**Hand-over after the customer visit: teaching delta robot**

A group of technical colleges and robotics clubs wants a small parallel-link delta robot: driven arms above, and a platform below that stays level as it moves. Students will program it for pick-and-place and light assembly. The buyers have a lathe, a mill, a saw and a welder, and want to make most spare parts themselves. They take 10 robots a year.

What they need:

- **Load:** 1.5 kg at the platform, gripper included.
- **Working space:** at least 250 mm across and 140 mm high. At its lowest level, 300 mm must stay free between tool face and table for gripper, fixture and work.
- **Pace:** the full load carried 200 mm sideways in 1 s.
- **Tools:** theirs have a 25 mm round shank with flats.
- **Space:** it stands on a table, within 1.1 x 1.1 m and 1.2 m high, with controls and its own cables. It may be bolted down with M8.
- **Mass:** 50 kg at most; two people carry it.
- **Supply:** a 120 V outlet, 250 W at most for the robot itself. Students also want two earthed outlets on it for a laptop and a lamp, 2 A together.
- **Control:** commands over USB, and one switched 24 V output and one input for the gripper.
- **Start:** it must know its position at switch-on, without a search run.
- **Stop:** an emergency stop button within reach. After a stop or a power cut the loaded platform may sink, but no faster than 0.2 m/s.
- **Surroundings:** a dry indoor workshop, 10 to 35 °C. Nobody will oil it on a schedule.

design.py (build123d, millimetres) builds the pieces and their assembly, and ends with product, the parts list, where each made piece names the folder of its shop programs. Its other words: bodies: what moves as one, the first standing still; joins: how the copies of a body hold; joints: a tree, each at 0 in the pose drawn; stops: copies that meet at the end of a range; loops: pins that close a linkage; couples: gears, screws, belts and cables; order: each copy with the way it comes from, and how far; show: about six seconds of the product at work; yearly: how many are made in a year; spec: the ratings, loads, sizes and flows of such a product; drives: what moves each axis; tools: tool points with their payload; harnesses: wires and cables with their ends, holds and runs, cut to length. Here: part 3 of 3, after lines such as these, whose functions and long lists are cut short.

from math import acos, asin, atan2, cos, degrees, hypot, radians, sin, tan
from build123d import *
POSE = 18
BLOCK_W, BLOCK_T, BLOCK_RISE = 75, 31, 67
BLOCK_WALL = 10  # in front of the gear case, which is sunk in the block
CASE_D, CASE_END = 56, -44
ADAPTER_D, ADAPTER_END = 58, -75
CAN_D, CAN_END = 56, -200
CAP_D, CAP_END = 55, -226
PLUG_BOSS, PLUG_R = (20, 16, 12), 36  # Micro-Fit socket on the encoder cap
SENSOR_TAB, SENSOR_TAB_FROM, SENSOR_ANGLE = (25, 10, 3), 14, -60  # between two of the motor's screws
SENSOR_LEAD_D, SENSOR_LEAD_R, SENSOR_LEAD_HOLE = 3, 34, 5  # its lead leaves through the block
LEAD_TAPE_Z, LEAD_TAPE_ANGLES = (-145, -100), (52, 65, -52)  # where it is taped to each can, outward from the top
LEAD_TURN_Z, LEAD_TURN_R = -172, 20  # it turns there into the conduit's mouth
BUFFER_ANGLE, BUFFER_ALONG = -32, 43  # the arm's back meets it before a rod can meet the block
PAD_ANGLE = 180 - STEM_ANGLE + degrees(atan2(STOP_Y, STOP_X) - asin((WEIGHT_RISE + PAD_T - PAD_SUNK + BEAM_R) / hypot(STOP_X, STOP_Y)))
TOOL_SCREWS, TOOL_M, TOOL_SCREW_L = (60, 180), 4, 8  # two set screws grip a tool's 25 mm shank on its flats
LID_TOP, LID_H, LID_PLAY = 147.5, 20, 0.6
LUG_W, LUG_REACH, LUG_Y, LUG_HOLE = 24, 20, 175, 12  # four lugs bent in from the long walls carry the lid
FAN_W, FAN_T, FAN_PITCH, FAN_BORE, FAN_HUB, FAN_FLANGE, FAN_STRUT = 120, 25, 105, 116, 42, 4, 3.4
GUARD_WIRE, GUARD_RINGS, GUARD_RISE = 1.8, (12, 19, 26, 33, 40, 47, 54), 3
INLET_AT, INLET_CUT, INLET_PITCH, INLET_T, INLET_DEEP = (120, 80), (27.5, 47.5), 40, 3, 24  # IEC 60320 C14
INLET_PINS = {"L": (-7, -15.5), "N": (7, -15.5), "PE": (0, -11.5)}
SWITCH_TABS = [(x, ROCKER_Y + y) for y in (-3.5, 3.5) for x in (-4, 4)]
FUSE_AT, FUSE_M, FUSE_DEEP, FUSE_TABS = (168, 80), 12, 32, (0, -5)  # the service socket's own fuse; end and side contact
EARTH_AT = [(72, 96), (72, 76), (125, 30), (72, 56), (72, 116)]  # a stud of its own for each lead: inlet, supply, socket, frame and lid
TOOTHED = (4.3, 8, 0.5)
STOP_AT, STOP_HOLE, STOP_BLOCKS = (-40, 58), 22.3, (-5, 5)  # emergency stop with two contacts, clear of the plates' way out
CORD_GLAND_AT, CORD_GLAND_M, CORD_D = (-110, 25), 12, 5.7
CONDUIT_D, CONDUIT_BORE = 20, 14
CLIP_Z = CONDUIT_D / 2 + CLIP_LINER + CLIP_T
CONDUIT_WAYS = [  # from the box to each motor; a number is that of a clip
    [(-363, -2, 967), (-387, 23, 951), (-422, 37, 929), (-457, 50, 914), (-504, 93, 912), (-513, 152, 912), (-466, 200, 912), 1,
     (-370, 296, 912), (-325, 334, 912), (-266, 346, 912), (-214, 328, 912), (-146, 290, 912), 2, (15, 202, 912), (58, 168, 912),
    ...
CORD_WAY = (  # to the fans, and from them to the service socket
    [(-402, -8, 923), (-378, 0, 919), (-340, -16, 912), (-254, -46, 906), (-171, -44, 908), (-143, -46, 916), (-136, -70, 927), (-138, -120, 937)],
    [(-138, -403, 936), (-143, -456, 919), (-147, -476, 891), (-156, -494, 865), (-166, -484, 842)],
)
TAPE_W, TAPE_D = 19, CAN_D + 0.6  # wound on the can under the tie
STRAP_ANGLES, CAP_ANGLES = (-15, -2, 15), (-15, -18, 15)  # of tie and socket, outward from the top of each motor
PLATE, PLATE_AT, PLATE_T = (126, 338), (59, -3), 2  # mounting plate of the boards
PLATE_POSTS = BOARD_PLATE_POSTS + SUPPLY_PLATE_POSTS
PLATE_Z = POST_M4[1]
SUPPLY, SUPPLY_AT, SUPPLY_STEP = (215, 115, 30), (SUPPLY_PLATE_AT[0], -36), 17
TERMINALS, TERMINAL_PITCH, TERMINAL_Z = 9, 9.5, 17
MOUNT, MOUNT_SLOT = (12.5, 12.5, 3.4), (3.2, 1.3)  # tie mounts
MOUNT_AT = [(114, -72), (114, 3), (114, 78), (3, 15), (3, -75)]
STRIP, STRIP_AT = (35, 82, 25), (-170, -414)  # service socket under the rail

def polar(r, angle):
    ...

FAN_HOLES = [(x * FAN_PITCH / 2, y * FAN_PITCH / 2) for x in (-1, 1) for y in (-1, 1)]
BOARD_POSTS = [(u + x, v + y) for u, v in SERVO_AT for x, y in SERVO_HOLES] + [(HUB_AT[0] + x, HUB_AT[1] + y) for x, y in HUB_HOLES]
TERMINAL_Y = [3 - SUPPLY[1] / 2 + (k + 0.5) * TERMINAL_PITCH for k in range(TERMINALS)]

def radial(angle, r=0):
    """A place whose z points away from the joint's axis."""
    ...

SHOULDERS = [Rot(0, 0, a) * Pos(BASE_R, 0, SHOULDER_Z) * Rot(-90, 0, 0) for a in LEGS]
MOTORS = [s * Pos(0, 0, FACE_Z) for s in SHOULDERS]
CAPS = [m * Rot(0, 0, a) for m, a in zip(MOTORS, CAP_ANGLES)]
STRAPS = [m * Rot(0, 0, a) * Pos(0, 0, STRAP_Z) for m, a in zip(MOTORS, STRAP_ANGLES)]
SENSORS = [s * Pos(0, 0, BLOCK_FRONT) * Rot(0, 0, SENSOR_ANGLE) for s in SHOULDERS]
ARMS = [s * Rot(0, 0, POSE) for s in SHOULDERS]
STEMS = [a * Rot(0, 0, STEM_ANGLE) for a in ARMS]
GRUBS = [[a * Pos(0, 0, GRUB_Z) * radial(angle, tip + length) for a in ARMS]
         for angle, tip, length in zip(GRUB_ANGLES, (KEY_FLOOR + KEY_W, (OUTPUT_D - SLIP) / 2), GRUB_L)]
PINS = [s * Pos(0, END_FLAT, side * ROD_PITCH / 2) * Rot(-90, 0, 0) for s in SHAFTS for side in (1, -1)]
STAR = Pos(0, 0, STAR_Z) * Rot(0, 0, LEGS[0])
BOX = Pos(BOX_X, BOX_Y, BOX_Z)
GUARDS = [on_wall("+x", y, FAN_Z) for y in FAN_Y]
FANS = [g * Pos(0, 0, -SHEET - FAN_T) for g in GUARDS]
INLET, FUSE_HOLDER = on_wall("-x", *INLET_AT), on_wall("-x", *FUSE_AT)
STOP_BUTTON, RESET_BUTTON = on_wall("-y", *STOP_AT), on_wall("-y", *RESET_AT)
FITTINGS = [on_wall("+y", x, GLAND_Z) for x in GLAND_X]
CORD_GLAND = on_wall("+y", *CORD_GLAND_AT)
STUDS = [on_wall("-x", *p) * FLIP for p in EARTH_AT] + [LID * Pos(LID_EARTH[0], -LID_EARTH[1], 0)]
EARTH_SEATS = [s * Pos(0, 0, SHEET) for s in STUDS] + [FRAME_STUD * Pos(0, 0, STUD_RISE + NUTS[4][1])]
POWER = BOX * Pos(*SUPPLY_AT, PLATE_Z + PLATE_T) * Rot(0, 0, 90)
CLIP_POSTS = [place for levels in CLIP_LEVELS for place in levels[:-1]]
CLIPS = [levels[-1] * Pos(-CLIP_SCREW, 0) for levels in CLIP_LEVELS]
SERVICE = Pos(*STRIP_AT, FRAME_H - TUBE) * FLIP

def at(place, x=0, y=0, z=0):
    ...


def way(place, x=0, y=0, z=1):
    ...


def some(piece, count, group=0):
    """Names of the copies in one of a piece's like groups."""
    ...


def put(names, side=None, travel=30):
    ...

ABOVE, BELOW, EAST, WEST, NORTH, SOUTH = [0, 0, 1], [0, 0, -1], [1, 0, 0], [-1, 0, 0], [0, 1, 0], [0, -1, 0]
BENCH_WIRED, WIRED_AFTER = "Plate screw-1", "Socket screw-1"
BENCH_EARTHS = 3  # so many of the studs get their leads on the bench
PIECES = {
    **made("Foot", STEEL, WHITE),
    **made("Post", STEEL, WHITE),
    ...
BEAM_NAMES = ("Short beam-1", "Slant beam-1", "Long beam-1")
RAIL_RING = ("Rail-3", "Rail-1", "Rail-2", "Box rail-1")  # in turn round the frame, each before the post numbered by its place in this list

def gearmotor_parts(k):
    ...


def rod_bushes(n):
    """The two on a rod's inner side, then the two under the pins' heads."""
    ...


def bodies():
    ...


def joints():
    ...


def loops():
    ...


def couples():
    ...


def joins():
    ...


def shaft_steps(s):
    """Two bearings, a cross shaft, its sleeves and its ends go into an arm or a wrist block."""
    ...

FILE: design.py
def leg_steps(k):
    """Arm and wrist lie in a bench fixture with the flats of their shaft ends up, so that washers and rods stay where they are laid."""
    n, back, stem, flat, up = k + 1, way(ARMS[k], z=-1), way(STEMS[k], 1, 0, 0), way(STEMS[k], 0, 1, 0), way(PINS[2 * k])
    rods, (hub_pin, weight_pin) = (2 * n - 1, 2 * n), some("Stem pin", 2, k)
    thrust, shims, pins = (some(name, 2, k) + some(name, 2, k + 3) for name in ("Thrust washer", "Pin shim", "Rod pin"))
    return [
        *[{"group": f"rod {r}", "steps": [put(f"Rod-{r}"), put(rod_bushes(r)[:2], way(PINS[2 * k], z=-1)), put(rod_bushes(r)[2:], up)]} for r in rods],
        {"group": f"wrist {n}", "steps": [put(f"Wrist block-{n}"), *shaft_steps(k + 3)]},
        {"group": f"leg {n}", "steps": [
            put(f"Upper arm-{n}"), put(f"Stem-{n}", stem), put(hub_pin, back),
            put(f"Hub plug-{n}", back), put(f"Collar-{n}", back), put(some("Collar screw", 4, k), back, 40),
            put(f"Counterweight-{n}", stem, 45), put(weight_pin, flat), put(f"Stop pad-{n}", flat), *shaft_steps(k),
            put(f"@wrist {n}", up), put(thrust, up), *[put(f"@rod {r}", up) for r in rods], put(shims, up), put(pins, up)]},
    ]


def shoulder_steps(k):
    n, out, back = k + 1, way(SHOULDERS[k]), way(SHOULDERS[k], z=-1)
    return [
        {"group": f"drive {n}", "steps": [
            put(f"Motor block-{n}"), put(some("Block dowel", 2, k), ABOVE), put(f"Stop pin-{n}", out), put(f"Stop buffer-{n}", out),
            put(gearmotor_parts(k), back, 70), put(some("Motor screw", 4, k), out),
            put([f"Angle sensor-{n}", f"Sensor ring-{n}"], out, 40), put(f"Sensor screw-{n}", out), put(f"Shaft key-{n}", way(GRUBS[0][k])),
            {"put": [f"Can tape-{n}"], "in_place": "wound"}]},
        put(some("Beam spacer", 2, k), ABOVE), put(f"Backing plate-{n}", ABOVE), put(f"@drive {n}", BELOW, 120), put(some("Block screw", 2, k), ABOVE, 60),
        *leg_steps(k), put(f"@leg {n}", out), put(f"Collar set screw-{n}", way(GRUBS[0][k])), put(f"Collar lock screw-{n}", way(GRUBS[1][k])),
    ]


def platform_steps():
    return [{"group": "star", "steps": [put("Star plate-1"), *[put(screw, way(STAR * radial(a))) for screw, a in zip(some("Tool screw", 2), TOOL_SCREWS)]]},
            put("@star", BELOW), put(some("Star screw", 6), BELOW)]


def controller_steps():
    """The box gets all that sits in its walls, then its two plates, and is wired and tested on the bench before it goes on the frame."""
    studs, clips, bench = len(EARTH_AT), len(CLIPS), BENCH_EARTHS
    under, over = (some("Earth washer", 2 * len(EARTH_SEATS))[k::2] for k in range(2))
    *box_nuts, lid_nut, frame_nut, base_nut = some("Earth nut", len(EARTH_SEATS) + 1)
    return [
        {"group": "chassis", "steps": [
            put("Mounting plate-1"), put(some("Board standoff", len(BOARD_POSTS)), BELOW),
            put(some("Servo board", 3) + ["Interface board-1"], ABOVE), put(some("Board screw", len(BOARD_POSTS)), ABOVE),
            put(some("Tie mount", len(MOUNT_AT)), ABOVE)]},
        {"group": "supply", "steps": [put("Supply plate-1"), put("Power supply-1", ABOVE), put(some("Supply screw", 4), BELOW)]},
        {"group": "box", "steps": [
            put("Controller box-1"), put(some("Plate standoff", len(PLATE_POSTS)), BELOW), put(some("Earth stud", studs), WEST), put(under[:studs], EAST),
            *[{"put": some("Clinch nut", 2, k), "path": [[0, 0, -8], [side * LUG_REACH, 0, 0], [0, 0, 30]]} for k, side in enumerate((1, -1))],
            *[put([f"Fan frame-{n}", f"Fan rotor-{n}"], ABOVE, 150) for n in (1, 2)],
            put(some("Fan guard", 2), EAST), put(some("Fan screw", 8), EAST),
            *[{"put": [f"Fan nut-{k + 1}"], "path": [[-8, 0, 0], [0, FAN_HOLES[k % 4][0] / 3, 0], [-40, 0, 0], [0, 0, LID_TOP]]} for k in range(8)],
            put(["Mains inlet-1", "Mains rocker-1"], WEST, 40), put(some("Inlet screw", 2), WEST), put(some("Inlet nut", 2), EAST),
            put("Fuse holder-1", WEST, 50), put("Fuse holder nut-1", EAST, 50),
            put(["Stop button body-1", "Stop button head-1"], SOUTH), put("Stop button nut-1", NORTH), put("Stop button contact-1", NORTH),
            put(["Reset button body-1", "Reset button cap-1"], SOUTH, 40), put("Reset button nut-1", NORTH, 40),
            put(some("Conduit fitting", 3) + ["Cord gland-1"], NORTH), put(some("Conduit locknut", 3) + ["Cord locknut-1"], SOUTH, 10),
            *[{"put": [plate], "path": [[0, 0, 2], [0, 8, 0], [0, 0, LID_TOP]]} for plate in ("@chassis", "@supply")],
            put(some("Plate screw", len(PLATE_POSTS)), ABOVE), put(over[:bench], EAST), put(box_nuts[:bench], EAST)]},
        put("@box", ABOVE), put(some("Box washer", 4), ABOVE, LID_TOP), put(some("Box screw", 4), ABOVE, LID_TOP), put(base_nut, ABOVE), put(under[-1], ABOVE),
        *[put(post, ABOVE) for post in some("Clip post", len(CLIP_POSTS))], put("Service socket-1", BELOW), put(some("Socket screw", 2), BELOW),
        {"put": some("Conduit tie", 3), "in_place": "tied"},
        *[put([f"Clip band-{k + 1}", f"Clip liner-{k + 1}"], ABOVE) for k in range(clips)], put(some("Clip nut", clips), ABOVE),
        # The lid's earth ring goes under its nut just before the lid goes on
        {"group": "lid", "steps": [put("Lid-1"), put(f"Earth stud-{studs + 1}", ABOVE), put(under[studs], BELOW), put(over[studs], BELOW), put(lid_nut, BELOW)]},
        put(over[bench:studs], EAST), put(box_nuts[bench:], EAST), put(over[-1], ABOVE), put(frame_nut, ABOVE),
        put("@lid", ABOVE), put(some("Lid screw", 4), ABOVE),
    ]


FRAME_STEPS = [  # the top goes on the mill before it gets its posts
    {"group": "top", "steps": [put(RAIL_RING[0]), *[put(tube, ABOVE, 60) for tube in RAIL_RING[1:] + BEAM_NAMES], put(some("Block seat", 3), BELOW)]},
    put(some("Foot", 4)), put(some("Post", 4), ABOVE), put("@top", ABOVE, 60),
    put(["Frame stud-1"] + some("Clip stud", len(CLIPS)), ABOVE), put(some("Rivet nut", 4), ABOVE)]


def in_box(*places):
    return [at(BOX, *place) for place in places]


def socket(board, ref):
    return {"board": board, "ref": ref}


def terminal(copy, kind, place, out, **pins):
    """Single wire ends on a bought part; pins are places on it."""
    spots = {name: at(place, *spot) for name, spot in pins.items()}
    return {"on": copy, "by": kind, "at": [sum(c) / len(spots) for c in zip(*spots.values())], "out": out, "pins": spots}

def tied(n, bundle):
    return {"tie": f"Tie mount-{n}", "at": at(BOX, *MOUNT_AT[n - 1], PLATE_Z + PLATE_T + MOUNT[2] + bundle / 2), "along": NORTH}


def supply_terminals(**numbers):
    spots = {name: ((SUPPLY[0] - SUPPLY_STEP) / 2, TERMINAL_Y[k], TERMINAL_Z) for name, k in numbers.items()}
    return {**terminal("Power supply-1", "fork M4", POWER, NORTH, **spots), "row": ABOVE}


def inlet_tabs(**tabs):
    return terminal("Mains inlet-1", "spade 4.8", INLET, EAST, **{name: (*tab, -INLET_DEEP - 1) for name, tab in tabs.items()})


def mains_harnesses():
    live, neutral = "AWG18 black 600 V", "AWG18 white 600 V"
    guards = {f"guard {k + 1}": {"tie": f"Fan guard-{k + 1}", "at": at(GUARDS[k], (2 * k - 1) * GUARD_RINGS[2], -GUARD_RINGS[2], GUARD_RISE + GUARD_WIRE + CORD_D / 2), "along": SOUTH} for k in range(2)}
    return [
        {"name": "Switch links", "after": BENCH_WIRED,
         "ends": {"inlet": inlet_tabs(L=INLET_PINS["L"], N=INLET_PINS["N"]), "switch": inlet_tabs(L=SWITCH_TABS[0], N=SWITCH_TABS[1])},
         "runs": [["inlet", 45, "switch"]],
         "wires": [["L fused", "inlet.L", "switch.L", live, 5.5], ["N in", "inlet.N", "switch.N", neutral, 5.5]]},
        {"name": "Mains", "after": BENCH_WIRED,
         "ends": {"switch": inlet_tabs(L=SWITCH_TABS[2], N=SWITCH_TABS[3]), "supply": supply_terminals(L=8, N=7),
                  "splice": {"by": "splice", "at": at(BOX, -82, 134, 48), "along": SOUTH, "row": EAST, "pitch": 8},
                  **{name: terminal("Fuse holder-1", "spade 4.8", FUSE_HOLDER, EAST, L=(x, 0, -FUSE_DEEP - 1)) for name, x in zip(("fuse in", "fuse out"), FUSE_TABS)},
                  "earth": earth_ring("Earth stud-3", EARTH_SEATS[2], NORTH), "cord": {"by": "strip", "at": at(CORD_GLAND, z=-25), "along": SOUTH},
                  "service": {"on": "Service socket-1", "by": "lead", "at": at(SERVICE, 0, STRIP[1] / 2, STRIP[2] / 2), "out": SOUTH}},
         "holds": {"gland": {"by": "Cord gland-1", "at": at(CORD_GLAND, z=10), "along": NORTH}, **guards},
         "runs": [{"via": ["switch", 75, "splice"], "cover": "sleeve"}, ["splice", 65, "supply"], ["splice", 65, "fuse in"],
                  ["splice", 60, "cord"], ["fuse out", 75, "cord"], ["earth", 85, "cord"], {"via": ["cord", 0, "gland"], "dressed": True},
                  {"via": ["gland", 0, *map(list, CORD_WAY[0]), "guard 2", 0, "guard 1", 0, *map(list, CORD_WAY[1]), "service"], "dressed": True}],
         "wires": [[net, f"{end}.{net}", f"splice.{net}", wire, amps] for end, amps in (("switch", 5.5), ("supply", 3.5)) for net, wire in (("L", live), ("N", neutral))]
         + [["L", "splice.L", "fuse in.L", live, 2], ["L service", "fuse out.L", "cord.L", "0.75 mm2 black", 2],
            ["N", "splice.N", "cord.N", "0.75 mm2 white", 2], ["PE", "earth.1", "cord.PE", "0.75 mm2 green-yellow"]],
         "cables": [{"kind": "3x0.75 cable", "d": CORD_D, "from": "cord", "to": "service",
                     "cores": [["L service", "L", "1", "black", 2], ["N", "N", "2", "white", 2], ["PE", "PE", "3", "green-yellow", 0]]}]},
    ]


def earth_ring(stud, seat, out):
    return {"on": stud, "by": "ring M4", "at": at(seat, z=TOOTHED[2]), "out": out, "row": way(seat)}


def earth_harnesses():
    # Each lead's name, its stud, its turn there from straight down, its far end with that pin, and its run
    leads = (("Inlet", 1, 50, inlet_tabs(PE=INLET_PINS["PE"]), "PE", [95, *in_box((-125, 92, 66), (-98, 105, 66))]),
             ("Supply", 2, 50, supply_terminals(PE=6), "PE", [115, *in_box((-130, 98, 50), (-90, 102, 36))]),
             ("Frame", 4, -30, earth_ring("Frame stud-1", EARTH_SEATS[-1], NORTH), "1", [70, *in_box((-138, 50, 22))]),
             ("Lid", 5, -90, earth_ring(f"Earth stud-{len(STUDS)}", EARTH_SEATS[-2], SOUTH), "1", [210, *in_box((-135, 10, 115), (-118, -45, 122))]))
    return [{"name": f"{name} earth", "after": BENCH_WIRED if n <= BENCH_EARTHS else WIRED_AFTER,
             "ends": {"stud": earth_ring(f"Earth stud-{n}", EARTH_SEATS[n - 1], [0, *polar(1, turn - 90)]), "far": end},
             "runs": [["stud", *run, "far"]], "wires": [["PE", "stud.1", f"far.{pin}", "AWG18 green-yellow 600 V"]]}
            for name, n, turn, end, pin, run in leads]


def low_voltage_harnesses():
    hub = "Interface board-1"
    fans = [{"on": f"Fan frame-{k + 1}", "by": "lead", "at": at(FANS[k], -FAN_BORE / 2), "out": WEST} for k in range(2)]
    ends, runs = {"fan": fans[1], "fan plug": socket(hub, "J9")}, [["fan plug", 70, "fork"], ["t2", 85, *in_box((100, 28, 55)), "fan"]]
    bus_cores = [[net, str(pin), str(pin), colour, 0.1]
                 for pin, (net, colour) in enumerate((("VLOGIC", "brown"), ("GND", "white"), ("BUS_A", "green"), ("BUS_B", "yellow"), ("ENABLE", "grey")), 1)]
    wires, cables = [], []
    for n, tie, axis, bus in ((1, "t1", 70, 45), (2, "t3", 55, 55), (3, "t2", 40, 60)):
        servo = f"Servo board-{n}"
        ends |= {f"axis {n}": socket(hub, f"J{n + 1}"), f"bus {n}": socket(hub, f"J{n + 4}"), f"power {n}": socket(servo, "J1"), f"logic {n}": socket(servo, "J4")}
        runs += [[f"axis {n}", axis, "fork"], [f"bus {n}", bus, "fork"], [tie, 80, f"power {n}"], [tie, 75, f"logic {n}"]]
        wires += [[f"VM{n}>VM", f"axis {n}.1", f"power {n}.1", "AWG20 red", 2.2], ["GND", f"axis {n}.2", f"power {n}.2", "AWG20 black", 2.2]]
        cables += [{"kind": "3x2x0.14 twisted pair cable", "d": 3.5, "from": f"bus {n}", "to": f"logic {n}", "cores": bus_cores}]
    fan_leads = [["VLOGIC", "fan plug.1", "fan.1", "AWG26 red", 0.2], ["GND", "fan plug.2", "fan.2", "AWG26 black", 0.2]]
    return [
        {"name": "24 V", "after": BENCH_WIRED,
         "ends": {"supply": supply_terminals(plus=2, minus=3), "hub": socket(hub, "J1")}, "holds": {"t4": tied(4, 5), "t5": tied(5, 5)},
         "runs": [{"via": ["supply", 122, *in_box((-16, 92, 28)), "t4"], "cover": "sleeve"}, ["t4", 91, "t5", 78, "hub"]],
         "wires": [["+24V", "supply.plus", "hub.1", "AWG16 red", 7], ["GND", "supply.minus", "hub.2", "AWG16 black", 7]]},
        {"name": "Loom", "after": BENCH_WIRED, "ends": ends,
         "holds": {"fork": {"at": at(BOX, 110, -112, 58), "along": [0.3, 0.8, -0.5]}, "t1": tied(1, 9), "t2": tied(2, 8), "t3": tied(3, 5)},
         "runs": [{"via": ["fork", 65, "t1", 76, "t2", 76, "t3"], "cover": "ties"}] + runs, "wires": wires + fan_leads, "cables": cables},
        {"name": "Fan", "after": BENCH_WIRED, "ends": {"fan": fans[0], "fan plug": socket(hub, "J8")}, "runs": [["fan plug", 70, "fan"]], "wires": fan_leads},
        {"name": "Buttons", "after": BENCH_WIRED,
         "ends": {"hub": socket(hub, "J10"), "reset": terminal("Reset button body-1", "solder", RESET_BUTTON, NORTH, a=(-4, 0, -33), b=(4, 0, -33)),
                  **{name: terminal("Stop button contact-1", "ferrule", STOP_BUTTON, out, a=(x, STOP_BLOCKS[0], -39), b=(x, STOP_BLOCKS[1], -39))
                     for name, out, x in (("stop 1", WEST, -19), ("stop 2", EAST, 19))}},
         "runs": [["hub", 185, *in_box((-10, -163, 82), (-70, -163, 82)), "stop 1"], ["hub", 85, "stop 2"], ["hub", 145, "reset"]],
         "wires": [["HOLD", "hub.1", "stop 1.a", "AWG22 yellow", 0.1], ["COIL", "hub.3", "stop 2.a", "AWG22 violet", 0.1],
                   ["VLOGIC", "hub.2", "stop 1.b", "AWG22 orange", 0.1], ["ENABLE", "hub.4", "stop 2.b", "AWG22 grey", 0.1],
                   ["VLOGIC", "hub.6", "reset.a", "AWG22 orange", 0.1], ["HOLD", "hub.7", "reset.b", "AWG22 yellow", 0.1]]},
    ]


def round_can(k, angle, r, z):
    return at(MOTORS[k] * Rot(0, 0, angle), 0, -r, z)


def lead_way(k):
    """A half circle from the conduit's mouth back over the tie, along the can, and over the gear case into the block."""
    tie, taped, hole = STRAP_ANGLES[k], LEAD_TAPE_ANGLES[k], SENSOR_ANGLE + 90
    high, low, rear = (TAPE_D + CONDUIT_D) / 2, SENSOR_LEAD_R, BLOCK_WALL - BLOCK_T
    shares = [((1 - x) / 2, y) for x, y in (polar(1, a) for a in range(30, 181, 30))]
    turn = [round_can(k, tie + (taped - tie) * t, high + (low - high) * t, LEAD_TURN_Z - LEAD_TURN_R * out) for t, out in shares]
    return ["tie", 0, *turn, "tape 1", 0, "tape 2", 0,
            round_can(k, (3 * taped + hole) / 4, low, ADAPTER_END), round_can(k, (taped + 3 * hole) / 4, low, (ADAPTER_END + CASE_END) / 2),
            round_can(k, hole, low, (CASE_END + rear) / 2 - SENSOR_LEAD_D), "sensor"]


def motor_harness(k):
    """The three cables are drawn through the conduit from the motor's end, and then get their housings."""
    n, cover = k + 1, f"conduit {CONDUIT_BORE}"
    power, encoder, sensor = ((275, 300, 325), (105, 130, 145), (180, 210, 230))[k]  # free lengths in the box
    tapes = {f"tape {j}": {"by": "tape", "on": f"Motor can-{n}", "at": round_can(k, LEAD_TAPE_ANGLES[k], (CAN_D + SENSOR_LEAD_D) / 2, z),
                           "along": way(MOTORS[k])} for j, z in enumerate(LEAD_TAPE_Z, 1)}
    outside = [word for stop in CONDUIT_WAYS[k] for word in ((f"clip {stop}", 0) if isinstance(stop, int) else (list(stop),))]
    clips = {f"clip {c}": {"by": f"Clip liner-{c}", "at": at(CLIPS[c - 1], z=CLIP_Z), "along": way(CLIPS[c - 1], 0, -1, 0)}
             for c in CONDUIT_WAYS[k] if isinstance(c, int)}
    signals = (("+5V", "red"), ("ENC_B", "green"), ("ENC_A", "yellow"), ("ENC_I", "white"), ("GND", "black"), ("GND", "bare"))  # the last is the screen's drain wire
    return {
        "name": f"Motor {n}", "after": WIRED_AFTER,
        "ends": {**{name: {**socket(f"Servo board-{n}", ref), "fitted_in_place": True} for name, ref in (("bridge", "J2"), ("counter", "J3"), ("angle", "J7"))},
                 "sensor": {"on": f"Angle sensor-{n}", "by": "lead", "at": at(SENSORS[k], SENSOR_LEAD_R), "out": way(SENSORS[k], z=-1)},
                 "motor": {"on": f"Motor socket-{n}", "by": "Micro-Fit 2x4", "at": at(CAPS[k], 0, -PLUG_R, CAP_END + PLUG_BOSS[2]), "out": way(CAPS[k]),
                           "row": way(CAPS[k], 1, 0, 0), "fitted_in_place": True}},
        "holds": {"gland": {"by": f"Conduit fitting-{n}", "at": at(FITTINGS[k], z=8), "along": NORTH},
                  "tie": {"by": f"Conduit tie-{n}", "at": at(STRAPS[k], 0, -(TAPE_D + CONDUIT_D) / 2), "along": way(STRAPS[k], z=-1)}, **tapes, **clips},
        "runs": [["bridge", power, "gland"], ["counter", encoder, "gland"], ["angle", sensor, "gland"],
                 {"via": ["gland", 0, *outside, "tie"], "cover": cover, "dressed": True}, {"via": lead_way(k), "dressed": True},
                 {"via": ["tie", 0, "motor"], "dressed": True} if STRAP_ANGLES[k] == CAP_ANGLES[k] else ["tie", 43, "motor"]],
        "cables": [{"kind": "2x0.75 cable", "d": 5.6, "from": "bridge", "to": "motor", "cores": [["M+", "3", "1", "red", 2.2], ["M-", "1", "5", "black", 2.2]]},
                   {"kind": "5x0.14 screened cable", "d": 4.7, "from": "counter", "to": "motor",
                    "cores": [[net, str(pin + 1), "234678"[pin], colour, 0.05] for pin, (net, colour) in enumerate(signals)]},
                   {"kind": "3x0.08 screened cable", "d": SENSOR_LEAD_D, "from": "angle", "to": "sensor",
                    "cores": [[net, str(pin), str(pin), colour, 0.02] for pin, (net, colour) in enumerate((signals[0], ("SENSOR", "white"), *signals[-2:]), 1)]}],
    }


def move(first, second, third, seconds):
    return {"move": {"shoulder 1": first, "shoulder 2": second, "shoulder 3": third}, "seconds": seconds}


product = {
    "name": "Delta robot",
    "yearly": 10,
    "pieces": PIECES,
    "bodies": bodies(),
    "joins": joins(),
    "joints": joints(),
    "loops": loops(),
    "couples": couples(),
    "stops": [{"joint": f"shoulder {n}", "at": angle - POSE, "between": pair} for n, beam_name in enumerate(BEAM_NAMES, 1)
              for angle, pair in ((BUFFER_ANGLE, [f"Upper arm-{n}", f"Stop buffer-{n}"]), (PAD_ANGLE, [f"Stop pad-{n}", beam_name]))],
    # Ratings are at the arm, after the gearing
    "drives": [{"joint": f"shoulder {n}", "by": [f"Motor can-{n}", f"Armature-{n}"], "rated": 5, "peak": 6, "speed": 300, "brake": False} for n in (1, 2, 3)],
    "tools": [{"on": "Star plate-1", "at": at(STAR), "payload_kg": 1.5}],
    # 120 V: inlet, 6.3 A slow fuse and two-pole switch, then a splice to the supply (3.5 A) and, through a quick 2 A fuse of its own, to the
    #   service socket ("Switch links", "Mains"). Inlet, supply, socket, frame and lid each have an earth lead on a stud of its own on the box.
    # 24 V, 14.6 A: the supply to the interface board ("24 V").
    # VM, 24 V: through the stop relay, a soft start and a 4 A fuse an axis to the servo boards ("Loom"); each one's MOSFET bridge drives
    #   its motor, 2.2 A rated and limited to 2.7 A by a comparator ("Motor 1" to "Motor 3"). A chopper takes the braking energy above 26.7 V.
    # VLOGIC, 24 V, fused at 1 A: both fans ("Fan", "Loom"), the buttons and each board's converter.
    # VTOOL, 24 V, fused at 0.5 A: the tool port in the box's wall, with one latched output and one input. A mains cut releases the output,
    #   so the port is only for a gripper that holds its part without current.
    # 5 V, 0.5 A on each board: its logic, its motor's encoder and its arm's angle sensor ("Motor 1" to "Motor 3"). The board brakes its motor
    #   when the two differ by 1 degree, or when the sensor finds the arm past a limit or too fast toward one.
    # The stop button's first contact drops the relay, which drains VM; only the reset button pulls it in again. Its second takes ENABLE
    #   from the bridges ("Buttons", "Loom"). The encoders stay live. There are no holding brakes: at a stop, or without power, a relay on
    #   each servo board shorts its motor, so that a load sinks at about 0.1 m/s.
    "harnesses": mains_harnesses() + earth_harnesses() + low_voltage_harnesses() + [motor_harness(k) for k in range(3)],
    "order": FRAME_STEPS + [step for k in range(3) for step in shoulder_steps(k)] + platform_steps() + controller_steps(),
    "show": [move(-10, 25, 25, 0.8), move(15, 48, 48, 0.7), move(-10, 25, 25, 0.6), move(28, -8, 15, 0.9), move(50, 18, 38, 0.7),
             move(22, 22, -12, 0.9), move(-35, -35, -35, 0.9), move(0, 0, 0, 0.7)],
    "spec": {"grams": 41000, "volts": 120, "watts": 250},
}
